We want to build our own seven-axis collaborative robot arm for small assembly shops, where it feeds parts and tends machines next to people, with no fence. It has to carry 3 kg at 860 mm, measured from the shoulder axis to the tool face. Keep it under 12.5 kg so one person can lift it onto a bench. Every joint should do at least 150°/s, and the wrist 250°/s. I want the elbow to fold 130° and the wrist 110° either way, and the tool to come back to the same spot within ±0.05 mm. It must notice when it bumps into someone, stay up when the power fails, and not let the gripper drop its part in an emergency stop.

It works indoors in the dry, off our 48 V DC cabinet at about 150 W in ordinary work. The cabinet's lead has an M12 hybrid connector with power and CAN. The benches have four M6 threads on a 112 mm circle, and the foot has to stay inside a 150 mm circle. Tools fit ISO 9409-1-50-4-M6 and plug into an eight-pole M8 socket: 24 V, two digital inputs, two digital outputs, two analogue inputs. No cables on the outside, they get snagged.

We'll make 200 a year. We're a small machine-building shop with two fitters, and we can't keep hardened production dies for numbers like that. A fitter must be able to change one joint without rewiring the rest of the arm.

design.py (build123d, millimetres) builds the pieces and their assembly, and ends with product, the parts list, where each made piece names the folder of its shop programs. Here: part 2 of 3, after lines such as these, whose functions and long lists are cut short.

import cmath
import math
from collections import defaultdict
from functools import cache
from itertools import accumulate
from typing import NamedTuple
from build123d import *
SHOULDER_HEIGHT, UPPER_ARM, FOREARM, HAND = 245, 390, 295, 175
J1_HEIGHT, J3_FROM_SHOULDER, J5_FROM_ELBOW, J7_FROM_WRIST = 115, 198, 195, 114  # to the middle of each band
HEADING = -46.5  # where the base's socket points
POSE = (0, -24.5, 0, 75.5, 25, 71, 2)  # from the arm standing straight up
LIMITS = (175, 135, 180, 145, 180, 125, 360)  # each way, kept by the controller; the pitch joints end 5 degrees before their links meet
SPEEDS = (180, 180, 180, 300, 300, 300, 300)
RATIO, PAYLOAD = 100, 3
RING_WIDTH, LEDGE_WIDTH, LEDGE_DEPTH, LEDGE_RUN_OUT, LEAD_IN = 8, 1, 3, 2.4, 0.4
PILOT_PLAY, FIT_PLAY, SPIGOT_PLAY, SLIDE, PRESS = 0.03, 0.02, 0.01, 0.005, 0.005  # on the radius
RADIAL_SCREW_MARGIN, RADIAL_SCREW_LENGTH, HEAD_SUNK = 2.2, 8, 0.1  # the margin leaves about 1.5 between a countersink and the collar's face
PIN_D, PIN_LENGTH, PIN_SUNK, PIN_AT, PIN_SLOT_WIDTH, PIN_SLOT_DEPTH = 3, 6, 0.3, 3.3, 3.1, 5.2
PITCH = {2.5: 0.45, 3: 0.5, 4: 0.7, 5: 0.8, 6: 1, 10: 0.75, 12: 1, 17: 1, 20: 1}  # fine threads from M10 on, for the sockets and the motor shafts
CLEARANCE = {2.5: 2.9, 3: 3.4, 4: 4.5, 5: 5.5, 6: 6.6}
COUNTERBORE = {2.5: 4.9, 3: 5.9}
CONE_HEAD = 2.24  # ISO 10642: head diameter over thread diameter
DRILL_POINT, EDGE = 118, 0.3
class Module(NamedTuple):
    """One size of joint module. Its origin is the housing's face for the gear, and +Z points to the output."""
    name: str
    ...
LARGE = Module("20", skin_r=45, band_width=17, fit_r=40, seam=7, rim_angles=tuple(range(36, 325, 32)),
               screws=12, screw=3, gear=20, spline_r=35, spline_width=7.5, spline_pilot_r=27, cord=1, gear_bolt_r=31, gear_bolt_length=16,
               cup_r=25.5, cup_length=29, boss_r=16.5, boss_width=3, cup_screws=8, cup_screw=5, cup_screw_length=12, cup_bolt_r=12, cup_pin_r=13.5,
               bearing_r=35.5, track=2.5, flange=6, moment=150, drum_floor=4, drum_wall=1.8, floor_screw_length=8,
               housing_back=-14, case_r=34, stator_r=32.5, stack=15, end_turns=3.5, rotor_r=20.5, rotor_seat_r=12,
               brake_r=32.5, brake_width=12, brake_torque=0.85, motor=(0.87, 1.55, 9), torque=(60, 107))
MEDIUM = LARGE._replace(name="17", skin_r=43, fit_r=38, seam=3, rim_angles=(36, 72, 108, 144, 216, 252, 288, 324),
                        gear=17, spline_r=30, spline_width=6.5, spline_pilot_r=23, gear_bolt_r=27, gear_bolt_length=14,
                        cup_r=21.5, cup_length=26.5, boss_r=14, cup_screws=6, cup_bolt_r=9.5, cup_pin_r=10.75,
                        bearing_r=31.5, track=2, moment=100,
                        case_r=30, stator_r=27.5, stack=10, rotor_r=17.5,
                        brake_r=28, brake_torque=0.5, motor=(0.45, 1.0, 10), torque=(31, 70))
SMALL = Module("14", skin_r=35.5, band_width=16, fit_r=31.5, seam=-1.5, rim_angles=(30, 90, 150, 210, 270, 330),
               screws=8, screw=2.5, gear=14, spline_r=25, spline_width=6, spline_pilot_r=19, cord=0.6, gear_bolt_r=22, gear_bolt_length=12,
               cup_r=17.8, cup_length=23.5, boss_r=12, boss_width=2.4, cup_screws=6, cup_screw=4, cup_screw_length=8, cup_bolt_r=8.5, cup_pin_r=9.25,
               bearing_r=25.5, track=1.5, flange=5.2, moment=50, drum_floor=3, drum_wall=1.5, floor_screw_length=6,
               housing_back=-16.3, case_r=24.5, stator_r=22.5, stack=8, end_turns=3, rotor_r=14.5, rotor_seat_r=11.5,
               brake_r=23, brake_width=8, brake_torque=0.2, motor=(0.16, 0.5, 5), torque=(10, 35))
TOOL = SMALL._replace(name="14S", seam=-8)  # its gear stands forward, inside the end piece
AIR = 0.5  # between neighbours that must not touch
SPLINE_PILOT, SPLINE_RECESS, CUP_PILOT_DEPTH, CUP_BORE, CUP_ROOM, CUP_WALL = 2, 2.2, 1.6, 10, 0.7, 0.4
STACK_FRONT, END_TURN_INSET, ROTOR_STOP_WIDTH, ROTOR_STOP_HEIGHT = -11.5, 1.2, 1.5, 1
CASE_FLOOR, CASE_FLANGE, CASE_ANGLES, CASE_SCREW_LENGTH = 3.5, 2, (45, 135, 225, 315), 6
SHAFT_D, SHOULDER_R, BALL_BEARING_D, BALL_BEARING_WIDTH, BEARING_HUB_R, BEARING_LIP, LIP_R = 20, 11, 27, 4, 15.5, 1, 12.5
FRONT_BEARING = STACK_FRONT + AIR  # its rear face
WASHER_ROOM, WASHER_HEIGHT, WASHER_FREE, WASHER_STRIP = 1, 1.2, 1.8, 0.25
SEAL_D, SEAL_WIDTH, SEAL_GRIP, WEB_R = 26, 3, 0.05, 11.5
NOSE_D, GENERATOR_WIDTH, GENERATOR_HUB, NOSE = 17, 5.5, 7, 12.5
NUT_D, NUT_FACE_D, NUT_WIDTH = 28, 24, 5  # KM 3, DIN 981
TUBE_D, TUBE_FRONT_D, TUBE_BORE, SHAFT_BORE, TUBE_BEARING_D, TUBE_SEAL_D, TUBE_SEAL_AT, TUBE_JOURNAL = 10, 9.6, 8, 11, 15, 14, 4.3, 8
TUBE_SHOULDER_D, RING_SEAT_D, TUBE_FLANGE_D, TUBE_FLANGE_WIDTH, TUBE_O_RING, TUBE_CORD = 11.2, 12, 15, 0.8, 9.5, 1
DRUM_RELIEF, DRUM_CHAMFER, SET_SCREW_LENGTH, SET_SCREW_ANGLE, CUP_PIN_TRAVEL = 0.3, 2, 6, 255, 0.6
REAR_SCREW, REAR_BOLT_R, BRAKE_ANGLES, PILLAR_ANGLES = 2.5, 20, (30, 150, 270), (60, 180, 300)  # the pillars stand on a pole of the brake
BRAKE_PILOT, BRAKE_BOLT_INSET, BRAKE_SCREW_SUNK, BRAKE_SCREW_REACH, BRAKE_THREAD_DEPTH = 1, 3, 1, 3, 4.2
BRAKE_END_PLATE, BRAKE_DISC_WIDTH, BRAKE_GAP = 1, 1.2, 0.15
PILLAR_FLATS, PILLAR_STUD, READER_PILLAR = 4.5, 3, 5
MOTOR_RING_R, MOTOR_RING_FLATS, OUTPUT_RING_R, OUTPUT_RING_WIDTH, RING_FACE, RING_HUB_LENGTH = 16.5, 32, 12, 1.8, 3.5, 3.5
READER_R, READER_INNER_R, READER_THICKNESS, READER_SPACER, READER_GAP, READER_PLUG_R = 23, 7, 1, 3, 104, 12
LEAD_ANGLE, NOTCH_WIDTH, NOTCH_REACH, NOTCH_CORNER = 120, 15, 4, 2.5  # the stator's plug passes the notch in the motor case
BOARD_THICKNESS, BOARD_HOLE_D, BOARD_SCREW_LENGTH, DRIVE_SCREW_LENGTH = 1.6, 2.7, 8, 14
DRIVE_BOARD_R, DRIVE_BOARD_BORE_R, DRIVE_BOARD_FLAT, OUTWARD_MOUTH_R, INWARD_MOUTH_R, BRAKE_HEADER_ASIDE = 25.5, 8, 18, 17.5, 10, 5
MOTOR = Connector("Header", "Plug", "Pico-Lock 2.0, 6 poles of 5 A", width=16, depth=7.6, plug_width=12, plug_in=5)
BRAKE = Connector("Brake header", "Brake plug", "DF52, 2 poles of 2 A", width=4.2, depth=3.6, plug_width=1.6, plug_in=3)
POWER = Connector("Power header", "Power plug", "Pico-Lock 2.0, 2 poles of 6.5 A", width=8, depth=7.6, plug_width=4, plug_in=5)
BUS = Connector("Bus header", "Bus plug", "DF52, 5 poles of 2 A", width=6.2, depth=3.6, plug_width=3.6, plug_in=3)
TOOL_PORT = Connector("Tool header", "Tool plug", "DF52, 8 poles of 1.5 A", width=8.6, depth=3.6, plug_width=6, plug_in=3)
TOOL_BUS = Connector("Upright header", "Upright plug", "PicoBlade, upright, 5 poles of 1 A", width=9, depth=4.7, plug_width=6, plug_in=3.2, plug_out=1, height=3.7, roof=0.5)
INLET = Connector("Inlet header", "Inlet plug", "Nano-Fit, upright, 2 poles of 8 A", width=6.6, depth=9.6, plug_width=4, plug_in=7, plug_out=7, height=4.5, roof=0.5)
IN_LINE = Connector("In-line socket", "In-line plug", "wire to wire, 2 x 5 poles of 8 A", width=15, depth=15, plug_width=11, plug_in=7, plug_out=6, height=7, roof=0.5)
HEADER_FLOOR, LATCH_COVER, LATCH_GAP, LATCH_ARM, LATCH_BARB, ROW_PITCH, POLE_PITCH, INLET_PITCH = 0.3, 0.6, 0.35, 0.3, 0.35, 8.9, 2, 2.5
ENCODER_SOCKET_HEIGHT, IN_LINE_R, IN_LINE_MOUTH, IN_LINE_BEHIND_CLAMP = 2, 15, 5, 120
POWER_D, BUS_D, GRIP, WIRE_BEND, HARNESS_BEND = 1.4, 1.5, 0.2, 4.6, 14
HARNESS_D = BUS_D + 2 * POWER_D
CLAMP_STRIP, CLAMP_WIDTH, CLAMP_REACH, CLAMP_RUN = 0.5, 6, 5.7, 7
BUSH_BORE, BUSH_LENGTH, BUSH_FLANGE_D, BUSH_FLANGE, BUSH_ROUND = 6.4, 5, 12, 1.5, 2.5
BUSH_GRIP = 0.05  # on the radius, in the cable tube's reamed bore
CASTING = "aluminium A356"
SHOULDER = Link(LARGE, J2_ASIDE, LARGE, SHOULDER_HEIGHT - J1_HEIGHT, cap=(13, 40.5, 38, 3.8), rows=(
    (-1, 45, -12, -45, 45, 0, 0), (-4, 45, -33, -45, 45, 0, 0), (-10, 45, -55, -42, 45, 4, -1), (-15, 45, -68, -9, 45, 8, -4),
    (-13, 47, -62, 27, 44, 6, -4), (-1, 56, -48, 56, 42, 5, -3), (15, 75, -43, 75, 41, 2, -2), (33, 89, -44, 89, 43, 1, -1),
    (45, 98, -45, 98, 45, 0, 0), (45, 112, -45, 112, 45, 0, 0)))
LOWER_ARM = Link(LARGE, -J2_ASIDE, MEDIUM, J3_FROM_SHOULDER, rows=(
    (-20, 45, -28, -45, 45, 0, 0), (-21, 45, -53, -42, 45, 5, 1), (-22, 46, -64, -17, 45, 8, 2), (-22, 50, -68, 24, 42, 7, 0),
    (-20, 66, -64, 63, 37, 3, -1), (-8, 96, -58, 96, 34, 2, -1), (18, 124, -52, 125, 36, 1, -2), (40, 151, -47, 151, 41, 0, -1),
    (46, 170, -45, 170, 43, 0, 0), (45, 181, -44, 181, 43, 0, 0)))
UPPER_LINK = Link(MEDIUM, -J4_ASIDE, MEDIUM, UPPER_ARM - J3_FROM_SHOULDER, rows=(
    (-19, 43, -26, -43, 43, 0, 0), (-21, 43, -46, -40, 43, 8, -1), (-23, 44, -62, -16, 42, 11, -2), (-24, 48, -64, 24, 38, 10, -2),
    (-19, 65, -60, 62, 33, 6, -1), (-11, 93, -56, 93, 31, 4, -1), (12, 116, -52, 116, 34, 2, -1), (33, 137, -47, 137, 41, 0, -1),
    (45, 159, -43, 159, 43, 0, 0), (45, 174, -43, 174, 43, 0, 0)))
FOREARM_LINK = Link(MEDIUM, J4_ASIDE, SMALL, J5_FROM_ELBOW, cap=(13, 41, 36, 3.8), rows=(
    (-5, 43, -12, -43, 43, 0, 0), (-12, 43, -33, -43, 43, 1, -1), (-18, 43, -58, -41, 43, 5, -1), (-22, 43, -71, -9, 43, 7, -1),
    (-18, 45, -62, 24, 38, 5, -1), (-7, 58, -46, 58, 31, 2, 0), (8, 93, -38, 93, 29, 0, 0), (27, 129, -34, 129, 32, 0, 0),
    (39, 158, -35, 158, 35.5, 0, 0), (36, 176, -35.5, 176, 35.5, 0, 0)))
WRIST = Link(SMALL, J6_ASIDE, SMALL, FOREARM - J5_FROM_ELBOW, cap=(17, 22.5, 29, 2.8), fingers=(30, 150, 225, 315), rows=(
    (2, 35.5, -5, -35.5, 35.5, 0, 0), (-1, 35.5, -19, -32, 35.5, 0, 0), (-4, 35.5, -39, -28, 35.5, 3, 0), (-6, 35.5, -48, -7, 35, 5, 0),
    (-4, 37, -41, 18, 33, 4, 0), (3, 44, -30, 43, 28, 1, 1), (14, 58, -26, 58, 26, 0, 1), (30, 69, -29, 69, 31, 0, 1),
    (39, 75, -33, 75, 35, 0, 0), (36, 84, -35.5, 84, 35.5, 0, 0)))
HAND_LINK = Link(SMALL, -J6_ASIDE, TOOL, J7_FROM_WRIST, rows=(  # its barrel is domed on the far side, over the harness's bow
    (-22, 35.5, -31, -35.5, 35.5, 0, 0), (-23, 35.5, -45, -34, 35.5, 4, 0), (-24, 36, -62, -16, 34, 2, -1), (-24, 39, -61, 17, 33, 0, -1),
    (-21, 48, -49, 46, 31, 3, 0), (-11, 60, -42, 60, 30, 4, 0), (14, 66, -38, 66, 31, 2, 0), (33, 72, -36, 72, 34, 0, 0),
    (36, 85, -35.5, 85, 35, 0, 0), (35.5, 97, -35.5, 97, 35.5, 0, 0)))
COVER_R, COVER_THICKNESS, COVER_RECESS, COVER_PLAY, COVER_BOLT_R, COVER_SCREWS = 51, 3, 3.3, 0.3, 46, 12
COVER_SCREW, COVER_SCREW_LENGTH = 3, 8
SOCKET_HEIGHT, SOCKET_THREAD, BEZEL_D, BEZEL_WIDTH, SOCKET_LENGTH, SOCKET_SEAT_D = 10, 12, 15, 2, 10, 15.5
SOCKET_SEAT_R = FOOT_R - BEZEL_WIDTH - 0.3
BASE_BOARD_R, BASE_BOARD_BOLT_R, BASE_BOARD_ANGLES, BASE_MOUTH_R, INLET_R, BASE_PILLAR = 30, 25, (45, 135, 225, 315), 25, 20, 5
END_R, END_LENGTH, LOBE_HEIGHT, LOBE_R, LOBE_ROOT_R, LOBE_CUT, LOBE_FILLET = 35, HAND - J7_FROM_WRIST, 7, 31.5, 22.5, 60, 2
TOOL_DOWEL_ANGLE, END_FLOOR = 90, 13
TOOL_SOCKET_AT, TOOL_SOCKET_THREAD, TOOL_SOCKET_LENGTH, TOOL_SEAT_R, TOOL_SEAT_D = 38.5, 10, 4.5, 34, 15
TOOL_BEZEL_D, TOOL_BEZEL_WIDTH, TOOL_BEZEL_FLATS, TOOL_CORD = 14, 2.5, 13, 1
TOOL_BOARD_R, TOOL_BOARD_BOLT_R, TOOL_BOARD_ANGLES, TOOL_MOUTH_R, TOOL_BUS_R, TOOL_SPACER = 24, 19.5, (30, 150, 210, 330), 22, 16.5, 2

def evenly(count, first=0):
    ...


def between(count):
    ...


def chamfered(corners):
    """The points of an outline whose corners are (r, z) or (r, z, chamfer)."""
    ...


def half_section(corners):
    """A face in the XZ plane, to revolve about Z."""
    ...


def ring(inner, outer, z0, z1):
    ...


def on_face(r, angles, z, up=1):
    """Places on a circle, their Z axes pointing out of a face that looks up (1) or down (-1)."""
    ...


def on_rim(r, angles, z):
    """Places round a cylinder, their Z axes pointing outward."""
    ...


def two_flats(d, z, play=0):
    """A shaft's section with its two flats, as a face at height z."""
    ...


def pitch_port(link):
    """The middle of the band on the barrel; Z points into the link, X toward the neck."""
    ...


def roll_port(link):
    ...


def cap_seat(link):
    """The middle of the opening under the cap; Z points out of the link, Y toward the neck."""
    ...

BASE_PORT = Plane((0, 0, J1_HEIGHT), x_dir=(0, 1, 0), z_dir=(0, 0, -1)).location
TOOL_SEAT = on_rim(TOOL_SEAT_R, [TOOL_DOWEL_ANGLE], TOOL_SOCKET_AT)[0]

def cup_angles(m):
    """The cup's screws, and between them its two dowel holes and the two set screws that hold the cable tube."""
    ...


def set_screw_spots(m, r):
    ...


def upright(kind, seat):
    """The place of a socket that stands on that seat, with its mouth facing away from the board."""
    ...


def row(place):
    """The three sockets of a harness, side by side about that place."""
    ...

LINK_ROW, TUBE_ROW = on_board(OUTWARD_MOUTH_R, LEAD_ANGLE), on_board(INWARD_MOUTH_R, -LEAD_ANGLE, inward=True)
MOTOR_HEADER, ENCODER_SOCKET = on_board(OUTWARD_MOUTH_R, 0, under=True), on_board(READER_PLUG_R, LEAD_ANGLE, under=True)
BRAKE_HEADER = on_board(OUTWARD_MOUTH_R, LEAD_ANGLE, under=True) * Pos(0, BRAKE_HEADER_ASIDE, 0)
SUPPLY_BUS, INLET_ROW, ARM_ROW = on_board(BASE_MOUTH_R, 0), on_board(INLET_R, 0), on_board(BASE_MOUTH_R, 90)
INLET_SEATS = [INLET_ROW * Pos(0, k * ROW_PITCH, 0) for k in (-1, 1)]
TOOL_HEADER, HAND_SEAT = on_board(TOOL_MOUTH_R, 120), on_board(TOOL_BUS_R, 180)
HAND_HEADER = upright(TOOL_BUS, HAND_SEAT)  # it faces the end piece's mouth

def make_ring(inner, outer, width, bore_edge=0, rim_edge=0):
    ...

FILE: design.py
def make_grommet(held):
    """About the drive board's underside. It is slit to go round its wires, and the board's bore closes it; the slit is left out"""
    nose, bore = -READER_SPACER - READER_THICKNESS, (held - GRIP) / 2
    with BuildPart() as part:
        revolve(half_section([(bore, nose, EDGE), (READER_INNER_R - 0.2, nose, EDGE), (READER_INNER_R - 0.2, -READER_SPACER), (DRIVE_BOARD_BORE_R + 0.8, -READER_SPACER),
                              (DRIVE_BOARD_BORE_R + 0.8, 0), (DRIVE_BOARD_BORE_R, 0), (DRIVE_BOARD_BORE_R, BOARD_THICKNESS, LEAD_IN),
                              (bore + 3.3, BOARD_THICKNESS), (bore, BOARD_THICKNESS - 3.5)]), Axis.Z)
    return part.part


def clamp_height(held):
    return (held - GRIP) / 2 + CLAMP_STRIP


def make_clamp(held):
    """A coated P-clip about its screw; the wires pass through its loop along Y."""
    with BuildPart() as part:
        with BuildSketch(Plane.XZ):
            with Locations((-CLAMP_REACH, 0)):
                Rectangle(CLAMP_REACH + CLAMP_WIDTH / 2 + CLAMP_STRIP, CLAMP_STRIP, align=Align.MIN)
            with Locations((-CLAMP_REACH, clamp_height(held))):
                Circle(clamp_height(held))
                Circle((held - GRIP) / 2, mode=Mode.SUBTRACT)
        extrude(amount=CLAMP_WIDTH / 2, both=True)
        with Locations((0, 0, CLAMP_STRIP)):
            Hole(CLEARANCE[3] / 2)
    return part.part


def make_cable_bush():
    """Its flange lies on z = 0, and its rounded mouth keeps the wires off the tube's edge."""
    bore, shank, flange = BUSH_BORE / 2, TUBE_BORE / 2 + BUSH_GRIP, BUSH_FLANGE_D / 2
    with BuildPart() as part:
        with BuildSketch(Plane.XZ):
            Polygon(*chamfered([(bore, -BUSH_LENGTH, 0.2), (shank, -BUSH_LENGTH, EDGE), (shank, 0, EDGE), (flange, 0), (flange, BUSH_FLANGE), (bore, BUSH_FLANGE)]), align=None)
            fillet(vertices().sort_by_distance((bore, BUSH_FLANGE))[0], BUSH_ROUND)
        revolve(axis=Axis.Z)
    return part.part


def make_lip_seal(shaft, outside):
    r, section = shaft / 2, (outside - shaft) / 2
    with BuildPart() as part:
        revolve(half_section([(r + 0.5, 0), (r + section, 0, 0.2), (r + section, SEAL_WIDTH, 0.2), (r + 0.7 * section, SEAL_WIDTH), (r + 0.7 * section, 1),
                              (r + 0.45 * section, 1), (r + 0.3 * section, SEAL_WIDTH - 0.4), (r, SEAL_WIDTH - 0.8)]), Axis.Z)
    return part.part


def make_o_ring(bore, cord):
    with BuildPart() as part:
        Torus((bore + cord) / 2, cord / 2)
    return part.part


def o_ring_groove(r, cord, face, into):
    """From r outward, in a face that has its metal above (1) or below (-1). It squeezes the ring by a quarter."""
    floor = face + into * 0.75 * cord
    return [(r, floor), (r + 1.35 * cord, floor), (r + 1.35 * cord, face)]


def make_circular_spline(m):
    """Each face has a pilot, and round it a groove for an O-ring."""
    pilot, bore = m.spline_pilot_r - SPIGOT_PLAY, m.cup_r + 0.4
    face = [(bore, -SPLINE_PILOT), (pilot, -SPLINE_PILOT, 0.2), *o_ring_groove(pilot, m.cord, 0, 1), (m.spline_r, 0, EDGE)]
    with BuildPart() as part:
        revolve(half_section(face + [(r, m.spline_width - z, *edge) for r, z, *edge in reversed(face)]), Axis.Z)
        with Locations(*on_face(m.gear_bolt_r, between(m.screws), m.spline_width)):
            Hole(CLEARANCE[m.screw] / 2)
    return part.part


def make_flexspline(m):
    wall, floor, (screws, pins, _) = m.cup_r - CUP_WALL, m.cup_length - m.boss_width, cup_angles(m)
    with BuildPart() as part:
        revolve(half_section([(wall, 0), (m.cup_r + 0.3, 0), (m.cup_r + 0.3, m.spline_width), (m.cup_r, m.spline_width), (m.cup_r, floor + CUP_WALL, 0.6),
                              (m.boss_r, floor + CUP_WALL), (m.boss_r, m.cup_length, 0.2), (CUP_BORE / 2, m.cup_length), (CUP_BORE / 2, floor), (wall, floor, 0.4)]), Axis.Z)
        with Locations(*on_face(m.cup_bolt_r, screws, m.cup_length)):
            Hole(CLEARANCE[m.cup_screw] / 2)
        with Locations(*on_face(m.cup_pin_r, pins, m.cup_length)):
            Hole(PIN_D / 2)
    return part.part


def make_wave_generator(m):
    """The cam in its thin ball bearing."""
    r, cam, width = m.cup_r - CUP_WALL - 0.1, 0.75 * m.cup_r + 1, GENERATOR_WIDTH
    with BuildPart() as part:
        revolve(half_section([(0, 0), (r, 0), (r, width, EDGE), (r - 1, width), (r - 1, width - 1), (cam, width - 1), (cam, width),
                              (NUT_FACE_D / 2, width), (NUT_FACE_D / 2, GENERATOR_HUB), (0, GENERATOR_HUB)]), Axis.Z)
        extrude(two_flats(NOSE_D, 0, SLIDE), GENERATOR_HUB, dir=(0, 0, 1), mode=Mode.SUBTRACT)
    return part.part


def make_lock_nut():
    with BuildPart() as part:
        revolve(half_section([(NOSE_D / 2, 0), (NUT_FACE_D / 2, 0), (NUT_D / 2, 1.2), (NUT_D / 2, NUT_WIDTH, EDGE), (NOSE_D / 2, NUT_WIDTH)]), Axis.Z)
        with PolarLocations(NUT_D / 2, 4):
            Box(4, 4, 2 * NUT_WIDTH, mode=Mode.SUBTRACT)
    return part.part


def roller_track(m, play=0):
    """The V in which the crossed rollers run."""
    return [(m.gear_bolt_r + play, m.race - m.track), (m.gear_bolt_r + m.track + play, m.race), (m.gear_bolt_r + play, m.race + m.track)]


def bearing_holes(m):
    """The tapped holes of the fixed inner ring and of the turning outer one: their depth, and their places."""
    return m.flange - 0.8, on_face(m.gear_bolt_r, between(m.screws), m.spline_width, -1), on_face(m.gear_bolt_r, evenly(m.screws), m.ceiling)


def make_roller_inner_ring(m):
    """Its flange sits on the circular spline."""
    (depth, holes, _), bore, rim = bearing_holes(m), m.cup_r + CUP_ROOM, m.gear_bolt_r + m.screw
    recess, flange, end = m.spline_width + SPLINE_RECESS, m.spline_width + m.flange, m.ceiling - m.flange - 0.2
    with BuildPart() as part:
        revolve(half_section([(m.spline_pilot_r, m.spline_width, 0.2), (rim, m.spline_width, EDGE), (rim, flange), (m.gear_bolt_r, flange), *roller_track(m),
                              (m.gear_bolt_r, end), (bore, end), (bore, recess), (m.spline_pilot_r, recess)]), Axis.Z)
        with Locations(*holes):
            Cylinder(m.screw / 2, depth, align=(Align.CENTER, Align.CENTER, Align.MAX), mode=Mode.SUBTRACT)
    return part.part


def make_roller_outer_ring(m):
    """Its flange carries the drum, and has a groove for an O-ring."""
    (depth, _, holes), bore, race = bearing_holes(m), m.cup_r + CUP_ROOM, m.gear_bolt_r + 0.05
    start, flange = m.spline_width + m.flange + 0.2, m.ceiling - m.flange
    with BuildPart() as part:
        revolve(half_section([(race, start), *roller_track(m, 0.05), (race, flange), (bore, flange), (bore, m.ceiling), (m.spline_pilot_r, m.ceiling),
                              *o_ring_groove(m.spline_pilot_r, m.cord, m.ceiling, -1), (m.bearing_r, m.ceiling, 0.5), (m.bearing_r, start)]), Axis.Z)
        with Locations(*holes):
            Cylinder(m.screw / 2, depth, align=(Align.CENTER, Align.CENTER, Align.MAX), mode=Mode.SUBTRACT)
    return part.part


def make_brake(m):
    """End plate, armature, springs and ring coil; the disc runs in the slot. Its back is tapped for the boards' screws, beside the coil."""
    plate = m.case_back - BRAKE_END_PLATE
    armature = plate - BRAKE_DISC_WIDTH - BRAKE_GAP
    with BuildPart() as part:
        revolve(half_section([(LIP_R, m.case_back), (m.brake_r, m.case_back, 0.2), (m.brake_r, m.brake_back, EDGE), (LIP_R, m.brake_back), (LIP_R, armature),
                              (m.disc_r + AIR, armature), (m.disc_r + AIR, plate), (LIP_R, plate)]), Axis.Z)
        with Locations(*on_face(m.brake_bolt_r, BRAKE_ANGLES, m.brake_back, -1)):
            CounterBoreHole(CLEARANCE[REAR_SCREW] / 2, COUNTERBORE[REAR_SCREW] / 2, BRAKE_SCREW_SUNK)
        with Locations(*on_face(REAR_BOLT_R, PILLAR_ANGLES, m.brake_back, -1)):
            Cylinder(REAR_SCREW / 2, BRAKE_THREAD_DEPTH, align=(Align.CENTER, Align.CENTER, Align.MAX), mode=Mode.SUBTRACT)
    return part.part


def make_brake_disc(m):
    """The hub, and the disc that floats on it, as one."""
    top, hub, back = m.case_back - BRAKE_END_PLATE - BRAKE_GAP / 2, LIP_R - AIR, m.tail + RING_HUB_LENGTH
    with BuildPart() as part:
        revolve(half_section([(0, m.case_back), (SHOULDER_R, m.case_back), (SHOULDER_R, top), (m.disc_r, top), (m.disc_r, top - BRAKE_DISC_WIDTH),
                              (hub, top - BRAKE_DISC_WIDTH), (hub, back), (0, back)]), Axis.Z)
        extrude(two_flats(SHAFT_D, m.brake_back, FIT_PLAY), m.brake_width, dir=(0, 0, 1), mode=Mode.SUBTRACT)
    return part.part


def make_motor_ring():
    """About the shaft's tail: a threaded hub, and the magnet track round the output's ring, with flats for a spanner."""
    hub, track, face = LIP_R - AIR, OUTPUT_RING_R + 1, AIR - RING_FACE
    web = face + OUTPUT_RING_WIDTH + AIR
    with BuildPart() as part:
        revolve(half_section([(SHAFT_D / 2, RING_HUB_LENGTH), (hub, RING_HUB_LENGTH), (hub, 0), (MOTOR_RING_R, 0), (MOTOR_RING_R, face), (track, face),
                              (track, web), (SHAFT_D / 2, web)]), Axis.Z)
        Box(2 * MOTOR_RING_R, MOTOR_RING_FLATS, 4 * RING_HUB_LENGTH, mode=Mode.INTERSECT)
    return part.part


def make_output_ring(): return make_ring(RING_SEAT_D / 2, OUTPUT_RING_R, OUTPUT_RING_WIDTH, bore_edge=0.2)


def make_encoder_board():
    """Arc-shaped, on three soldered brass pillars. In front (z = 0), two opposite sensors read the output, which cancels its ring's run-out, and one the motor.
    Behind are three brass spacers, and the pins that the drive board plugs onto."""
    down = (Align.CENTER, Align.CENTER, Align.MAX)
    with BuildPart() as part:
        revolve(Rot(0, 0, LEAD_ANGLE + READER_GAP / 2) * ring(READER_INNER_R, READER_R, -READER_THICKNESS, 0), Axis.Z, 360 - READER_GAP)
        with Locations(*[Rot(0, 0, LEAD_ANGLE + a) * Pos(r, 0, 0) for r, a in ((OUTPUT_RING_R - 1.5, 90), (OUTPUT_RING_R - 1.5, -90), (MOTOR_RING_R - 2, 150))]):
            Box(4, 4, 1, align=(Align.CENTER, Align.CENTER, Align.MIN))
        with Locations(*on_face(REAR_BOLT_R, PILLAR_ANGLES, -READER_THICKNESS)):
            Cylinder(PILLAR_FLATS / 2, READER_SPACER, align=down)
        with Locations(*on_face(REAR_BOLT_R, PILLAR_ANGLES, READER_PILLAR)):
            Cylinder(PILLAR_FLATS / 2, READER_PILLAR, align=down)
            Hole(BOARD_HOLE_D / 2)
        with Locations((READER_PLUG_R, 0, -READER_THICKNESS)):
            Box(2, 3, READER_SPACER - ENCODER_SOCKET_HEIGHT - 0.1, align=down)
            with GridLocations(1, 1, 2, 3):
                Box(0.3, 0.3, READER_SPACER - AIR, align=down)
    return part.part


# ================================================================ standard parts
def make_pillar(length):
    """Hexagon pillar on z = 0, its stud below and its tapped hole above."""
    with BuildPart() as part:
        with BuildSketch():
            RegularPolygon(PILLAR_FLATS / 2, 6, major_radius=False)
        extrude(amount=length)
        Cylinder(REAR_SCREW / 2, PILLAR_STUD, align=(Align.CENTER, Align.CENTER, Align.MAX))
        with Locations((0, 0, length)):
            Hole(REAR_SCREW / 2, min(length - 1, 5))
    return part.part


def make_cap_screw(size, length):
    """ISO 4762."""
    head, key = {2.5: (4.5, 2), 3: (5.5, 2.5), 4: (7, 3), 5: (8.5, 4)}[size]
    with BuildPart() as part:
        revolve(half_section([(0, size), (head / 2, size, size / 10), (head / 2, 0), (size / 2, 0), (size / 2, -length, size / 10), (0, -length)]), Axis.Z)
        with BuildSketch(Plane.XY.offset(size)):
            RegularPolygon(key / 2, 6, major_radius=False)
        extrude(amount=-0.55 * size, mode=Mode.SUBTRACT)
    return part.part


def make_countersunk_screw(size, length):
    """ISO 10642."""
    head, key = CONE_HEAD * size / 2, {2.5: 1.5, 3: 2}[size]
    with BuildPart() as part:
        revolve(half_section([(0, 0), (head, 0), (size / 2, size / 2 - head), (size / 2, -length, size / 10), (0, -length)]), Axis.Z)
        with BuildSketch():
            RegularPolygon(key / 2, 6, major_radius=False)
        extrude(amount=-0.44 * size, mode=Mode.SUBTRACT)
    return part.part


def make_set_screw():
    """ISO 4026."""
    with BuildPart() as part:
        revolve(half_section([(0, 0), (REAR_SCREW / 2, 0), (REAR_SCREW / 2, -SET_SCREW_LENGTH, EDGE), (0, -SET_SCREW_LENGTH)]), Axis.Z)
        with BuildSketch():
            RegularPolygon(0.65, 6, major_radius=False)
        extrude(amount=-2, mode=Mode.SUBTRACT)
    return part.part


def make_dowel():
    """ISO 2338."""
    with BuildPart() as part:
        revolve(half_section([(0, 0), (PIN_D / 2, 0, 0.3), (PIN_D / 2, PIN_LENGTH, 0.3), (0, PIN_LENGTH)]), Axis.Z)
    return part.part


def make_header(kind):
    """A socket, open toward +X, with a key in its floor and a covered notch for each of the plug's latches."""
    channel = kind.plug_width + 2 * (LATCH_GAP + LATCH_ARM) + 0.04
    with BuildPart() as part:
        Box(kind.depth, kind.width, kind.height, align=(Align.MAX, Align.CENTER, Align.MIN))
        with BuildSketch(Plane.XY.offset(HEADER_FLOOR)):
            Rectangle(2 * kind.plug_in, channel)
            with Locations((-1, 0)):
                Rectangle(1, channel + 2 * LATCH_BARB)
            with Locations((-kind.plug_in, kind.plug_width / 8)):
                Rectangle(2, 0.4, mode=Mode.SUBTRACT)
        extrude(amount=kind.latch_height + 0.04, mode=Mode.SUBTRACT)
        with Locations((0, 0, HEADER_FLOOR + kind.latch_height)):
            Box(2 * kind.plug_in, kind.plug_width + 0.1, LATCH_COVER - kind.roof + 0.04, align=(Align.CENTER, Align.CENTER, Align.MIN), mode=Mode.SUBTRACT)
    return part.part


def make_plug(kind):
    body, nose, back = kind.plug_width / 2, -kind.plug_in, kind.plug_out
    inner, side = body + LATCH_GAP, body + LATCH_GAP + LATCH_ARM
    with BuildPart() as part:
        with BuildSketch(Plane.XY.offset(HEADER_FLOOR)):
            Polygon((back, 0), (back, body), (nose + AIR, body), (nose + AIR, inner), (back, inner), (back, side), (-0.52, side),
                    (-0.52, side + LATCH_BARB), (-0.8, side + LATCH_BARB), (-1.4, side), (nose + 0.2, side), (nose, side - 0.2), (nose, 0), align=None)
            mirror(about=Plane.XZ)
            with Locations((nose, kind.plug_width / 8)):
                Rectangle(2.2, 0.5, mode=Mode.SUBTRACT)
        extrude(amount=kind.latch_height)
        with Locations((back, 0, HEADER_FLOOR + kind.latch_height)):
            Box(back - nose, kind.plug_width, LATCH_COVER - kind.roof, align=(Align.MAX, Align.CENTER, Align.MIN))
    return part.part


def make_in_line_socket(m):
    """It lies on the drum's boss, and its steel foot reaches down to a screw in the drum's floor."""
    side, floor, screw = IN_LINE.width / 2, m.floor_top - m.drum_face, m.gear_bolt_r - IN_LINE_R
    with BuildPart() as part:
        add(make_header(IN_LINE))
        with Locations((-IN_LINE_MOUTH, side, floor)):
            Box(CLAMP_WIDTH, CLAMP_STRIP, IN_LINE.height - floor, align=(Align.CENTER, Align.MIN, Align.MIN))
            Box(CLAMP_WIDTH, screw + CLAMP_WIDTH / 2 + CLAMP_STRIP - side, CLAMP_STRIP, align=(Align.CENTER, Align.MIN, Align.MIN))
        with Locations((-IN_LINE_MOUTH, screw, floor + CLAMP_STRIP)):
            Hole(CLEARANCE[m.screw] / 2)
    return part.part


def make_encoder_socket():
    """Two rows of three poles at 1 mm, open upward."""
    with BuildPart() as part:
        Box(3.9, 3.5, ENCODER_SOCKET_HEIGHT, align=(Align.CENTER, Align.CENTER, Align.MIN))
        with Locations((0, 0, ENCODER_SOCKET_HEIGHT)), GridLocations(1, 1, 2, 3):
            Hole(0.3, ENCODER_SOCKET_HEIGHT - 0.3)
    return part.part


def make_socket_shell():
    """The supply socket's dark shell: a flush bezel on z = 0 and an M12 x 1 body."""
    with BuildPart() as part:
        revolve(half_section([(5.2, BEZEL_WIDTH), (BEZEL_D / 2, BEZEL_WIDTH, 0.4), (BEZEL_D / 2, 0), (SOCKET_THREAD / 2, 0), (SOCKET_THREAD / 2, -SOCKET_LENGTH, 0.5),
                              (4.5, -SOCKET_LENGTH), (4.5, -2), (5.2, -2)]), Axis.Z)
    return part.part


def make_socket_insert():
    with BuildPart() as part:
        revolve(half_section([(0, BEZEL_WIDTH - 0.3), (5.2, BEZEL_WIDTH - 0.3), (5.2, -2), (4.5, -2), (4.5, -SOCKET_LENGTH), (0, -SOCKET_LENGTH)]), Axis.Z)
        with Locations(*on_face(2.8, (60, 120, 240, 300), BEZEL_WIDTH - 0.3)):
            Hole(0.4, 5)
        with Locations(*on_face(2.4, (0, 180), BEZEL_WIDTH - 0.3)):
            Hole(0.8, 5)
    return part.part


def make_tool_socket():
    """M8 socket with eight poles. Its bezel has flats and, underneath, a groove for an O-ring; its M10 x 0.75 body is below z = 0."""
    tip, body = TOOL_BEZEL_WIDTH, TOOL_SOCKET_THREAD / 2
    with BuildPart() as part:
        revolve(half_section([(0, -TOOL_SOCKET_LENGTH), (body, -TOOL_SOCKET_LENGTH, EDGE), *o_ring_groove(body, TOOL_CORD, 0, 1), (TOOL_BEZEL_D / 2, 0),
                              (TOOL_BEZEL_D / 2, tip, EDGE), (4, tip), (4, tip - 5), (2.7, tip - 5), (2.7, tip - 1), (0, tip - 1)]), Axis.Z)
        with Locations(*[(0, side * (TOOL_BEZEL_FLATS / 2 + 1), 1) for side in (1, -1)]):
            Box(TOOL_BEZEL_D, 2, tip, align=(Align.CENTER, Align.CENTER, Align.MIN), mode=Mode.SUBTRACT)
        with Locations(*on_face(2, evenly(8), tip - 1)):
            Hole(0.35, 4)
    return part.part


FLIP = Rot(180, 0, 0)
AT_BASE = Rot(0, 0, HEADING)
AT_SHOULDER = AT_BASE * Pos(0, 0, SHOULDER_HEIGHT) * Rot(0, 0, POSE[0])
AT_LOWER_ARM = AT_SHOULDER * Rot(0, POSE[1], 0)
AT_ELBOW = AT_LOWER_ARM * Pos(0, 0, UPPER_ARM) * Rot(0, 0, POSE[2])
AT_FOREARM = AT_ELBOW * Rot(0, POSE[3], 0)
AT_WRIST = AT_FOREARM * Pos(0, 0, FOREARM) * Rot(0, 0, POSE[4])
AT_HAND = AT_WRIST * Rot(0, POSE[5], 0)
PLACE = {"base": AT_BASE, "shoulder": AT_SHOULDER * Rot(0, 180, 0), "lower arm": AT_LOWER_ARM * Rot(0, 0, 180), "upper arm": AT_ELBOW * FLIP,
         "forearm": AT_FOREARM, "wrist": AT_WRIST * Rot(0, 180, 0), "hand": AT_HAND * Rot(0, 0, 180),
         "end piece": AT_HAND * Pos(0, 0, J7_FROM_WRIST) * Rot(0, 0, POSE[6])}
LINKS = {"shoulder": SHOULDER, "lower arm": LOWER_ARM, "upper arm": UPPER_LINK, "forearm": FOREARM_LINK, "wrist": WRIST, "hand": HAND_LINK}
AT_BASE_BOARD, AT_SUPPLY_SOCKET = AT_BASE * Pos(0, 0, COVER_RECESS + BASE_PILLAR) * Rot(0, 0, 180), AT_BASE * on_rim(SOCKET_SEAT_R, [0], SOCKET_HEIGHT)[0]
AT_TOOL_BOARD = PLACE["end piece"] * Pos(0, 0, END_LENGTH - END_FLOOR - TOOL_SPACER) * FLIP
AT_TOOL_SOCKET = PLACE["end piece"] * TOOL_SEAT
CAPS = {"Shoulder cap": "shoulder", "Elbow cap": "forearm", "Wrist cap": "wrist"}


class Joint(NamedTuple):
    """A module between two bodies, with the port of each; the elbow's module rides in the forearm and turns against the upper arm."""
    name: str
    m: Module
    housed: str
    housed_port: Location
    driven: str
    driven_port: Location
    clamp_angle: float  # of the screw in the drum's floor that holds the harness's clamp

    @property
    def fixed(self): return PLACE[self.housed] * self.housed_port * FLIP * Pos(0, 0, -self.m.seam)
    @property
    def moving(self): return PLACE[self.driven] * self.driven_port * Pos(0, 0, -self.m.seam)
    @property
    def board(self): return self.fixed * Pos(0, 0, self.m.board_front) * Rot(0, 0, LEAD_ANGLE) * FLIP
    @property
    def held(self): return BUS_D if self.driven == "end piece" else HARNESS_D  # only the bus goes on through the last joint
    @property
    def in_line(self): return self.moving * Rot(0, 0, self.clamp_angle - IN_LINE_BEHIND_CLAMP) * Pos(IN_LINE_R, -IN_LINE_MOUTH, self.m.drum_face) * Rot(0, 0, -90)

JOINTS = (Joint("J1", LARGE, "base", BASE_PORT, "shoulder", roll_port(SHOULDER), 90),
          Joint("J2", LARGE, "shoulder", pitch_port(SHOULDER), "lower arm", pitch_port(LOWER_ARM), 90),
          Joint("J3", MEDIUM, "lower arm", roll_port(LOWER_ARM), "upper arm", roll_port(UPPER_LINK), 180),
          Joint("J4", MEDIUM, "forearm", pitch_port(FOREARM_LINK), "upper arm", pitch_port(UPPER_LINK), 180),
          Joint("J5", SMALL, "forearm", roll_port(FOREARM_LINK), "wrist", roll_port(WRIST), 135),
          Joint("J6", SMALL, "wrist", pitch_port(WRIST), "hand", pitch_port(HAND_LINK), 90),
          Joint("J7", TOOL, "hand", roll_port(HAND_LINK), "end piece", Location(), 0))

# ================================================================ copies, joins and the order of assembly
# Cap screws are 12.9 and countersunk ones 10.9; they and the nuts are set with thread locker, which seals the drum's through holes too.
# The dowels stand as pressed: they are m6 in H7, and set with retaining compound
# Stator and brake each come with a plug of their own. Each harness comes finished and tested, with its bush on it; none passes more than one joint.
# It is threaded through its module from the drum's side, plugged and clamped on the bench, and the next link goes over its tail.
# J3 and J4 both drive the upper arm: their harnesses end in sockets on their drums, and a lead with two plugs lies between them.
places, bodies, pieces = defaultdict(list), {name: [] for name in PLACE}, {}
joins, joints, couples, drives = [], [], [], []


def numbers(vector):
    return [round(v, 4) + 0.0 for v in vector]


def spot_in(place, *where):
    return (place * Pos(*where)).position


def point(place, *where):
    return numbers(spot_in(place, *where))


def way(place, *direction):
    return numbers(spot_in(place, *direction) - place.position)


def made(name, material, finish):
    pieces[name] = {"folder": name.lower().replace(" ", "_"), "material": material, "finish": finish}
    return name


def bought(name, what, **more):
    pieces[name] = {"bought": what, **more}
    return name


def cap_screw(size, length):
    return bought(f"Cap screw M{size}x{length}", f"ISO4762 M{size}x{length}", finish="blackened steel")


def countersunk_screw(size, length):
    return bought(f"Countersunk screw M{size}x{length}", f"ISO10642 M{size}x{length}", finish="blackened steel")


def thread(size, place, depth, male=False):
    return {"male": male, "d": size, "pitch": PITCH[size], "from": point(place, 0, 0, 0), "to": point(place, 0, 0, -depth)}


def pillar(length):
    return bought(f"Pillar {length}", f"hexagon pillar M2.5 x {length}, male and female", material="brass", finish="brass", grams=round(0.12 * length, 1),
                  threads=[thread(REAR_SCREW, Location(), PILLAR_STUD, True), thread(REAR_SCREW, Pos(0, 0, length), min(length - 1, 5))])


def put(piece, body, place):
    """One more copy of the piece; gives its name."""
    places[piece].append(place)
    bodies.setdefault(body, []).append(f"{piece}-{len(places[piece])}")
    return bodies[body][-1]


def step(copies, place, side=1, travel=120):
    """The copies come along the place's Z axis, from that side."""
    return {"put": copies if isinstance(copies, list) else [copies], "from": way(place, 0, 0, side), "travel": travel}


def fasten(piece, body, frame, spots, travel=60):
    """Screws, pins or pillars that go in side by side."""
    return step([put(piece, body, frame * spot) for spot in spots], frame * spots[0], 1, travel)


GRAMS = {
    "Stator": {20: 262, 17: 135, 14: 65}, "Rotor": {20: 98, 17: 38, 14: 15}, "Circular spline": {20: 100, 17: 66, 14: 42}, "Flexspline": {20: 35, 17: 26, 14: 16},
    "Wave generator": {20: 68, 17: 48, 14: 30}, "Roller outer ring": {20: 120, 17: 104, 14: 52}, "Roller inner ring": {20: 122, 17: 98, 14: 56},
    "Brake": {20: 225, 17: 160, 14: 60}, "Brake disc": {20: 23, 17: 19, 14: 9}}
DOWEL = bought("Dowel", f"ISO2338 {PIN_D}x{PIN_LENGTH}")


def o_ring(bore, cord):
    return bought(f"O-ring {bore:g}", f"ORING {bore:g}x{cord:g}", material="rubber NBR")


def lip_seal(shaft, outside):
    return bought(f"Lip seal {shaft}", f"shaft seal {shaft} x {outside} x {SEAL_WIDTH}", material="rubber NBR", finish="black rubber", grams=shaft / 20)


def ball_bearing(number, bore, outside, place, inner_body, outer_body):
    """Its two rings."""
    what = f"sealed ball bearing {number}-2RS, {bore} x {outside} x {BALL_BEARING_WIDTH}"
    return [put(bought(f"Bearing {number} {name} ring", what, material="bearing steel 100Cr6", finish="steel", grams=round(bore / 7, 1)), body, place)
            for name, body in (("inner", inner_body), ("outer", outer_body))]


def build_board(name, body, frame, headers, encoder=None):
    """A board with its sockets soldered on: the steps that make it a group and fit it, and each header's copy."""
    board = put(made(name, "FR4", "blue plastic"), body, frame)
    kinds = [(bought(kind.header, f"keyed board socket {kind.what}", material="PA6-GF30 V0", finish="black plastic", grams=round(kind.width * kind.depth / 250, 1)), spot)
             for kind, spot in headers]
    if encoder:
        kinds.append((bought("Encoder socket", "board-to-board socket, 2 x 3 poles at 1 mm", material="PA6-GF30 V0", finish="black plastic", grams=0.1), encoder))
    sockets = [put(piece, body, frame * spot) for piece, spot in kinds]
    joins.extend([socket, board, "solder"] for socket in sockets)
    group = {"group": board + " fitted", "steps": [{"put": [board]}, *(step(socket, frame, 1 if spot.position.Z > AIR else -1, 10) for socket, (_, spot) in zip(sockets, kinds))]}
    return [group, step("@" + group["group"], frame)], [(socket, kind, frame * spot) for socket, (kind, spot) in zip(sockets, headers)]


def plug_in(body, headers):
    """The steps that latch a plug into each socket: straight in, or, on a board's open face, lowered and then slid in."""
    steps = []
    for header, kind, place in headers:
        grams = round(kind.plug_width * kind.height * (kind.plug_in + kind.plug_out) / 520, 2)
        plug = put(bought(kind.plug, f"keyed latching plug {kind.what}", material="PA6 V0", finish="white plastic", grams=grams), body, place)
        joins.append([plug, header, "snap"])
        steps.append({"put": [plug], "path": [way(place, kind.plug_in + 0.3, 0, 0), way(place, *((0, 0, 20) if kind in (POWER, BUS) else (25, 0, 0)))]})
    return steps


def build_module(j):
    """Puts in the copies of one joint module. It gives the steps that assemble it, and those that plug in the harness of the link that houses it."""
    m, fixed, moving, rotor_body = j.m, j.fixed, j.moving, f"{j.name} rotor"
    at = lambda z: fixed * Pos(0, 0, z)
    unit = lambda name, what, finish="steel", **more: bought(f"{name} {m.gear}", what, material="steel", finish=finish, grams=GRAMS[name][m.gear], **more)
    turned = lambda name: made(name, "aluminium 6061-T6", "aluminium")
    motor = f"frameless brushless motor {2 * m.stator_r:g} x {m.stack}, 48 V, {m.motor[0]} N m, peak {m.motor[1]} N m at {m.motor[2]} A rms"
    gear = f"strain wave gear set, size {m.gear}, {RATIO}:1, long cup, high torque"

    # output bearing and circular spline
    bearing = f"sealed crossed roller bearing with tapped flanges, pitch circle {2 * m.gear_bolt_r}, {m.moment} N m of tilt"
    depth, *holes = bearing_holes(m)
    inner, outer = (put(unit(f"Roller {name} ring", bearing, threads=[thread(m.screw, spot, depth) for spot in spots]), body, frame)
                    for name, spots, body, frame in zip(("inner", "outer"), holes, (j.housed, j.driven), (fixed, moving)))
    spline, squeezed = put(unit("Circular spline", gear), j.housed, fixed), 0.375 * m.cord
    o_rings = [put(o_ring(2 * m.spline_pilot_r, m.cord), body, at(z))
               for body, z in ((j.housed, squeezed), (j.housed, m.spline_width - squeezed), (j.driven, m.ceiling - squeezed))]

    # drum with the greased cup, whose teeth then stand out of the bearing; the circular spline is meshed with them in sight
    screws, pins, _ = cup_angles(m)
    drum, cup = put(turned(f"Output drum {m.name}"), j.driven, moving), put(unit("Flexspline", gear), j.driven, moving)
    dowel = fasten(DOWEL, j.driven, moving, on_face(m.cup_pin_r, pins[:1], m.cup_length - m.boss_width))
    joins.append([dowel["put"][0], cup, "press"])
    output = [{"put": [drum]}, step(put(o_ring(TUBE_O_RING, TUBE_CORD), j.driven, at(m.cup_length + 0.7 * TUBE_CORD)), fixed, -1),
              {"group": f"{j.name} cup", "steps": [{"put": [cup]}, dowel]}, step(f"@{j.name} cup", fixed, -1),
              fasten(cap_screw(m.cup_screw, m.cup_screw_length), j.driven, moving, on_face(m.cup_bolt_r, screws, m.cup_length - m.boss_width, -1))]
    floor_screw, in_line = cap_screw(m.screw, m.floor_screw_length), j.driven == "upper arm"
    feet = [j.clamp_angle, j.clamp_angle - IN_LINE_BEHIND_CLAMP] if in_line else [j.clamp_angle]
    steps = [{"put": [inner, outer]}, step(o_rings[2], fixed), {"group": f"{j.name} output", "steps": output}, step(f"@{j.name} output", fixed),
             fasten(floor_screw, j.driven, moving, on_face(m.gear_bolt_r, [a for a in evenly(m.screws) if a not in feet], m.floor_top)),
             {"group": f"{j.name} spline", "steps": [{"put": [spline]}, step(o_rings[0], fixed, -1), step(o_rings[1], fixed)]}, step(f"@{j.name} spline", fixed, -1)]

    # housing, rotor and wave generator, which is turned into the cup as the gear's last part; the gear is bolted from the motor's side
    housing = put(turned(f"Housing {m.name}"), j.housed, fixed)
    seal = put(lip_seal(SHAFT_D, SEAL_D), j.housed, at(-SPLINE_RECESS - SEAL_WIDTH))
    washer = put(bought("Wave washer", f"wave spring washer for a {BALL_BEARING_D} mm bearing, {WASHER_FREE} high when free", material="spring steel", grams=0.2, flexible=True),
                 j.housed, at(FRONT_BEARING + BALL_BEARING_WIDTH + WASHER_ROOM - WASHER_HEIGHT))
    shaft, rotor = put(made(f"Motor shaft {m.gear}", "alloy steel 42CrMo4", "steel"), rotor_body, fixed), put(unit("Rotor", motor), rotor_body, fixed)
    front, rear = (ball_bearing(6704, SHAFT_D, BALL_BEARING_D, at(z), rotor_body, j.housed) for z in (FRONT_BEARING, m.case_back))
    tube_seal = put(lip_seal(TUBE_D, TUBE_SEAL_D), rotor_body, at(m.tail + TUBE_SEAL_AT))
    tube_bearing = ball_bearing(6700, TUBE_D, TUBE_BEARING_D, at(m.tail), j.driven, rotor_body)
    generator = put(unit("Wave generator", gear), rotor_body, fixed)
    nut = put(bought("Lock nut", f"slotted lock nut KM 3, M{NOSE_D} x 1", material="steel", finish="steel", grams=13, threads=[thread(NOSE_D, Pos(0, 0, NUT_WIDTH), NUT_WIDTH)]),
              rotor_body, at(GENERATOR_HUB))
    joins.extend([[seal, housing, "press"], [rotor, shaft, "glue"], [front[0], shaft, "press"], [rear[0], shaft, "press"], [tube_seal, shaft, "press"],
                  [tube_bearing[1], shaft, "press"]])
    drive = [{"put": [housing]}, step(seal, fixed), step(washer, fixed, -1),
             {"group": rotor_body, "steps": [{"put": [shaft]}, step(tube_seal, fixed, -1), step(tube_bearing, fixed, -1), step(rotor, fixed, -1), step(front, fixed)]},
             step("@" + rotor_body, fixed, -1), step(generator, fixed), step(nut, fixed)]
    steps += [{"group": f"{j.name} input", "steps": drive}, step(f"@{j.name} input", fixed, -1),
              fasten(cap_screw(m.screw, m.gear_bolt_length), j.housed, fixed, on_face(m.gear_bolt_r, between(m.screws), m.gear_bolt_seat, -1))]

    # motor case, rear bearing, which is drawn on by the tail's thread, brake and the motor's encoder ring
    case, stator = put(turned(f"Motor case {m.gear}"), j.housed, fixed), put(unit("Stator", motor, "copper"), j.housed, fixed)
    what = f"spring-applied ring brake {2 * m.brake_r:g} x {m.brake_width}, bore {2 * LIP_R:g}, 48 V 5 W, {m.brake_torque} N m"
    tapped_back = [thread(REAR_SCREW, spot, BRAKE_THREAD_DEPTH) for spot in on_face(REAR_BOLT_R, PILLAR_ANGLES, m.brake_back, -1)]
    brake, disc = put(unit("Brake", what, "blackened steel", threads=tapped_back), j.housed, fixed), put(unit("Brake disc", what), rotor_body, fixed)
    magnet = dict(material="steel", finish="dark grey plastic")
    motor_ring = put(bought("Motor encoder ring", f"magnetic encoder ring {2 * MOTOR_RING_R:g} on a hub with an M{SHAFT_D} x 1 thread", grams=10, **magnet,
                            threads=[thread(SHAFT_D, Pos(0, 0, RING_HUB_LENGTH), RING_HUB_LENGTH)]), rotor_body, at(m.tail))
    joins.append([stator, case, "glue"])
    steps += [{"group": f"{j.name} stator", "steps": [{"put": [case]}, step(stator, fixed)]}, step(f"@{j.name} stator", fixed, -1),
              fasten(cap_screw(REAR_SCREW, CASE_SCREW_LENGTH), j.housed, fixed, on_face(m.case_bolt_r, CASE_ANGLES, m.housing_back - CASE_FLANGE, -1)),
              step(rear, fixed, -1), step([brake, disc], fixed, -1),
              fasten(cap_screw(REAR_SCREW, m.brake_width - BRAKE_SCREW_SUNK + BRAKE_SCREW_REACH), j.housed, fixed,
                     on_face(m.brake_bolt_r, BRAKE_ANGLES, m.brake_back + BRAKE_SCREW_SUNK, -1)),
              step(motor_ring, fixed, -1)]

    # the cable tube, which brings the output's angle to the rear; the harness's bush, its clamp and its socket
    tube = put(made(f"Cable tube {m.gear}", "stainless steel 304", "steel"), j.driven, moving)
    output_ring = put(bought("Output encoder ring", f"absolute magnetic encoder ring {2 * OUTPUT_RING_R}, bore {RING_SEAT_D}", grams=4, **magnet),
                      j.driven, moving * Pos(0, 0, m.ring_face))
    set_screw = bought(f"Set screw M{REAR_SCREW}x{SET_SCREW_LENGTH}", f"ISO4026 M{REAR_SCREW}x{SET_SCREW_LENGTH}", finish="blackened steel")
    bush = put(bought("Cable bush", f"flanged cable bush {TUBE_BORE + 2 * BUSH_GRIP:g} x {BUSH_BORE} with a rounded mouth", material="PA6 V0", finish="white plastic", grams=0.2),
               j.driven, moving * Pos(0, 0, m.drum_face))
    clamp_name, grommet_name = ("Lead clamp", "Lead grommet") if j.held == BUS_D else ("Cable clamp", "Harness grommet")
    clamp = bought(clamp_name, f"vinyl-coated P-clip for {j.held:g} mm", material="stainless steel 304", finish="steel", grams=0.3 if j.held == BUS_D else 0.5)
    joins.extend([[output_ring, tube, "glue"], [bush, tube, "press"]])
    steps += [{"group": f"{j.name} tube", "steps": [{"put": [tube]}, step(output_ring, fixed)]}, step(f"@{j.name} tube", fixed, -1),
              *(fasten(set_screw, j.driven, moving, [spot], 40) for spot in set_screw_spots(m, TUBE_FRONT_D / 2 - SPIGOT_PLAY + SET_SCREW_LENGTH)),
              step(bush, fixed, 1, 20), fasten(clamp, j.driven, moving, [Rot(0, 0, j.clamp_angle) * Pos(m.gear_bolt_r, 0, m.floor_top)])]
    if in_line:
        socket = put(bought(IN_LINE.header, f"keyed socket on a steel foot, {IN_LINE.what}", material="PA6-GF30 V0", finish="black plastic", grams=3), j.driven, j.in_line)
        steps.append(step(socket, fixed, 1, 30))
    steps.append(fasten(floor_screw, j.driven, moving, on_face(m.gear_bolt_r, feet, m.floor_top + CLAMP_STRIP)))

    # boards, and the pins that clock the links
    reader = put(bought("Encoder board", "reading board of a two-ring magnetic encoder, 19 bit, 3.3 V, with brass pillars and spacers", material="FR4", finish="green plastic", grams=6),
                 j.housed, at(m.reader_front))
    grip = put(bought(grommet_name, f"split strain-relief grommet {2 * DRIVE_BOARD_BORE_R} for {j.held:g} mm", material="rubber EPDM", finish="black rubber", grams=1), j.housed, j.board)
    board, headers = build_board("Drive board", j.housed, j.board, [*row(LINK_ROW), *row(TUBE_ROW), (MOTOR, MOTOR_HEADER), (BRAKE, BRAKE_HEADER)], ENCODER_SOCKET)
    steps += [step(reader, fixed, -1), step(grip, fixed, -1), *board,
              fasten(cap_screw(REAR_SCREW, DRIVE_SCREW_LENGTH), j.housed, j.board, on_face(REAR_BOLT_R, PILLAR_ANGLES, BOARD_THICKNESS)),
              *plug_in(j.housed, [header for header in headers[3:] if j.held == HARNESS_D or header[1] is not POWER])]
    for body, frame, side, holder in ((j.housed, fixed, -1, housing), (j.driven, moving, 1, drum)):
        steps.append(fasten(DOWEL, body, frame, on_rim(m.collar_r - PIN_SUNK - PIN_LENGTH, [0], m.seam + side * PIN_AT)))
        joins.append([steps[-1]["put"][0], holder, "press"])
    if in_line:
        steps += plug_in(j.driven, [(socket, IN_LINE, j.in_line)])

    # the axis, its motor and its gearing
    k = JOINTS.index(j)
    backward = list(PLACE).index(j.housed) > list(PLACE).index(j.driven)
    on, moves = (j.driven, j.housed) if backward else (j.housed, j.driven)
    hinge = {"type": "hinge", "at": point(fixed, 0, 0, m.race), "axis": way(fixed, 0, 0, 1)}
    joints.append({"name": j.name, "on": on, "moves": moves, **hinge, "range": [-LIMITS[k] - POSE[k], LIMITS[k] - POSE[k]]})
    joints.append({"name": rotor_body, "on": j.housed, "moves": rotor_body, **hinge, "at": point(fixed, 0, 0, STACK_FRONT - m.stack / 2)})
    couples.append({"follows": rotor_body, "drive": j.name, "ratio": RATIO if backward else -RATIO, "between": [generator, cup], "unit": True})
    drives.append({"joint": j.name, "by": [stator, rotor], "rated": m.torque[0], "peak": m.torque[1], "speed": SPEEDS[k], "brake": True})
    return steps, plug_in(j.housed, headers[:3])


def screw_collar(m, body, port):
    """The radial screws of one link's end, a step each."""
    screw = countersunk_screw(m.screw, RADIAL_SCREW_LENGTH)
    return [fasten(screw, body, PLACE[body] * port, [spot], 20) for spot in on_rim(m.collar_r - HEAD_SUNK, m.rim_angles, m.screw_at)]


def build_base():
    base = put(made("Base", CASTING, "white paint"), "base", AT_BASE)
    what, seat = "hybrid push-pull socket, M12 x 1 body, 2 poles of 15 A and 4 of 3 A, keyed", AT_SUPPLY_SOCKET
    shell = bought("Supply socket", what, material="brass", finish="dark grey paint", grams=6, threads=[thread(SOCKET_THREAD, Location(), SOCKET_LENGTH, True)])
    insert = bought("Supply socket insert", what, material="PBT-GF30 V0", finish="white plastic", grams=2)
    return [{"put": [base]}, step([put(shell, "base", seat), put(insert, "base", seat)], seat, 1, 30)]


def build_base_cover():
    under, top = AT_BASE * Pos(0, 0, COVER_RECESS - COVER_THICKNESS), AT_BASE * Pos(0, 0, COVER_RECESS)
    spots = on_face(BASE_BOARD_BOLT_R, BASE_BOARD_ANGLES, 0)
    board, headers = build_board("Base board", "base", AT_BASE_BOARD, [*((INLET, upright(INLET, seat)) for seat in INLET_SEATS), (BUS, SUPPLY_BUS), *row(ARM_ROW)])
    steps = [{"put": [put(made("Base cover", "aluminium 5052-H32", "aluminium"), "base", under)]}, fasten(pillar(BASE_PILLAR), "base", top, spots), *board,
             fasten(cap_screw(REAR_SCREW, 5), "base", AT_BASE_BOARD * Pos(0, 0, BOARD_THICKNESS), spots), *plug_in("base", headers)]
    return [{"group": "cover", "steps": steps}, step("@cover", top, -1, 60),
            fasten(countersunk_screw(COVER_SCREW, COVER_SCREW_LENGTH), "base", under, on_face(COVER_BOLT_R, between(COVER_SCREWS), 0, -1), 20)]


def build_end_piece():
    """The tool socket's lead is plugged in before the board goes in. J7's lead reaches in from outside on its coil, and its plug is pushed straight down."""
    body, frame = "end piece", PLACE["end piece"]
    spots = on_face(TOOL_BOARD_BOLT_R, TOOL_BOARD_ANGLES, 0)
    board, headers = build_board("Tool board", body, AT_TOOL_BOARD, [(TOOL_BUS, HAND_HEADER), (TOOL_PORT, TOOL_HEADER)])
    board[0]["steps"] += plug_in(body, headers[1:])
    socket = bought("Tool socket", "circular socket M8 in an M10 x 0.75 body, 8 poles, 30 V 1.5 A, keyed", material="brass", finish="steel", grams=3.5,
                    threads=[thread(TOOL_SOCKET_THREAD, Location(), TOOL_SOCKET_LENGTH, True)])
    seal = put(o_ring(TOOL_SOCKET_THREAD, TOOL_CORD), body, AT_TOOL_SOCKET * Pos(0, 0, 0.375 * TOOL_CORD))
    spacer = bought("Spacer", f"spacer 2.7 x 5 x {TOOL_SPACER}", material="brass", finish="brass", grams=0.2)
    return {"group": body, "steps": [
        {"put": [put(made("End piece", "aluminium 6061-T6", "aluminium"), body, frame)]}, step(seal, AT_TOOL_SOCKET, 1, 30),
        step(put(socket, body, AT_TOOL_SOCKET), AT_TOOL_SOCKET, 1, 30), fasten(spacer, body, AT_TOOL_BOARD * Pos(0, 0, -TOOL_SPACER), spots), *board,
        fasten(cap_screw(REAR_SCREW, BOARD_SCREW_LENGTH), body, AT_TOOL_BOARD * Pos(0, 0, BOARD_THICKNESS), spots), *plug_in(body, headers[:1])]}


def build_arm():
    """From the base outward: a module goes into one link, and the next link goes over its other end.
    J1 is plugged in through the foot, and the pitch joints under their caps; the other boards, and J4's drum, just outside their links, on the harnesses' service loops."""
    order = build_base()
    for j, following in zip(JOINTS, list(PLACE)[1:]):
        ends = [(j.housed, j.housed_port), (j.driven, j.driven_port)]
        (near, near_port), (far, far_port) = ends if following == j.driven else ends[::-1]
        steps, plugs = build_module(j)
        reached = j.housed == "base" or j.housed in CAPS.values() and j.housed_port == pitch_port(LINKS[j.housed])
        order += [{"group": j.name, "steps": steps if reached else steps + plugs}, step("@" + j.name, PLACE[near] * near_port, -1), *screw_collar(j.m, near, near_port)]
        if far in LINKS:
            order.append(step(put(made(far.capitalize(), CASTING, "white paint"), far, PLACE[far]), PLACE[far] * far_port))
        else:
            order += [build_end_piece(), step("@" + far, PLACE[far] * far_port)]
        order += screw_collar(j.m, far, far_port) + (plugs if reached else [])
        if near == "base":
            order += build_base_cover()
    for j in JOINTS:
        band = put(made(f"Band {2 * j.m.skin_r:g}", "silicone", "#1f7a24 plastic"), j.housed, j.fixed * Pos(0, 0, j.m.seam))
        order.append({"put": [band], "in_place": "opened"})  # a closed ring, slipped over its link beforehand and stretched into place last
    for name, body in CAPS.items():
        seat = PLACE[body] * cap_seat(LINKS[body])
        cap = put(made(name, "PA12", "#1f7a24 paint"), body, seat)
        joins.append([cap, f"{body.capitalize()}-1", "snap"])
        order.append(step(cap, seat, 1, 40))
    return order


order = build_arm()

# ================================================================ cables
# The wires are fine-stranded and FEP-covered, and lie loose, so that each bends by itself; the bus lead has five cores.
# A harness twists between the grommet in a drive board and the clamp on that joint's drum. It leaves the tube through the bush, in a slack bow
# that takes up its change of length; it turns out at a radius of 13 mm in J1 to J4, of 9 mm in J5 and J6, and J7's one lead at 6.7 mm.
class Strand(NamedTuple):
    """A wire, and where it lies (across + up * 1j) in the bundle, at a row of three plugs, at an in-line plug and at the inlet's plugs."""
    d: float
    finish: str
    bundle: complex
    row: complex
    in_line: complex
    inlet: complex


BUS_LEAD = Strand(BUS_D, "grey rubber", 0, 0, 0, 0)
HARNESS = (BUS_LEAD, *(Strand(POWER_D, "black rubber" if pole > 0 else "red rubber", complex(plug, plug * pole) * (HARNESS_D - POWER_D) / math.sqrt(8),
                             plug * ROW_PITCH + pole * POLE_PITCH / 2, complex(2.5 * plug, 1.25 * plug * pole), plug * ROW_PITCH + pole * INLET_PITCH / 2)
                       for plug in (-1, 1) for pole in (-1, 1)))
# The bow on each joint's drum: radius, angle ahead of the clamp and height over the boss of each corner, from the axis outward.
BOWS = {
    "J1": ((0, 0, 18), (50, 130, -2), (31, 75, -1)),
    "J2": ((0, 0, 7), (27, 115, 14), (34, 65, 2)),
    "J3": ((0, 0, 4), (33, 145, 20), (33, 85, 0)),
    "J4": ((0, 0, 4), (33, 145, 20), (33, 85, 0)),
    "J5": ((0, 0, 21), (41, 160, 1), (19, 60, -1)),
    "J6": ((0, 0, 5), (20, 120, 6), (23, 75, -1)),
    "J7": ((0, 0, 3), (12, 175, 3), (20, 135, -1), (19, 70, -1))}  # round the tool board's choke
# The corners in each body, from the base outward. Lower arm, upper arm, forearm and hand each hold a folded service loop,
# which lets a module come out as far as its plugs.
HARNESS_WAYS = {
    "base": ((0, -31, 32), (0, 35, 32), (0, 35, 46)),
    "shoulder": ((-10, -28, 80), (0, -33, 51)),
    "lower arm": ((-11, -56, 61), (-5, -19, 112), (-1, -43, 115), (0, -37, 62), (26, -43, 74), (-6, -41, 138)),
    "upper arm": ((-14, -28, 130), (-14, -42, 62), (0, -42, 62), (0, -32, 112), (14, -32, 112), (10, -48, 50)),
    "forearm": ((0, -28, 48), (-14, -15, 75), (-14, -5, 130), (0, -5, 130), (0, -15, 75), (14, -18, 75), (0, -24, 125)),
    "wrist": ((-11, -20, 50), (0, -18, 30)),
    "hand": ((-16, -47, 17), (-23, -27, 60), (-1, -33, 51), (-15, -43, 27), (30, -52, 5), (0, -29, 50))}
PLUG_RUN, FAN = defaultdict(lambda: WIRE_BEND + 0.1, {"wrist": 2.6}), 24  # from a plug to the first corner; the length over which the wires spread to their plugs
# J7's lead lies in a flat coil between drum and tool board, which lets the end piece be held 150 mm clear of the drum:
# outer and inner radius, first and last angle, height over the boss, angle from corner to corner, and the straight run to the plug
COIL_R, COIL_ANGLES, COIL_HEIGHT, COIL_STEP, COIL_RUN_IN = (29, 20), (270, -120), -0.5, 30, 8
SUPPLY_LOOP, TOOL_LOOP_R = 32, 29.5
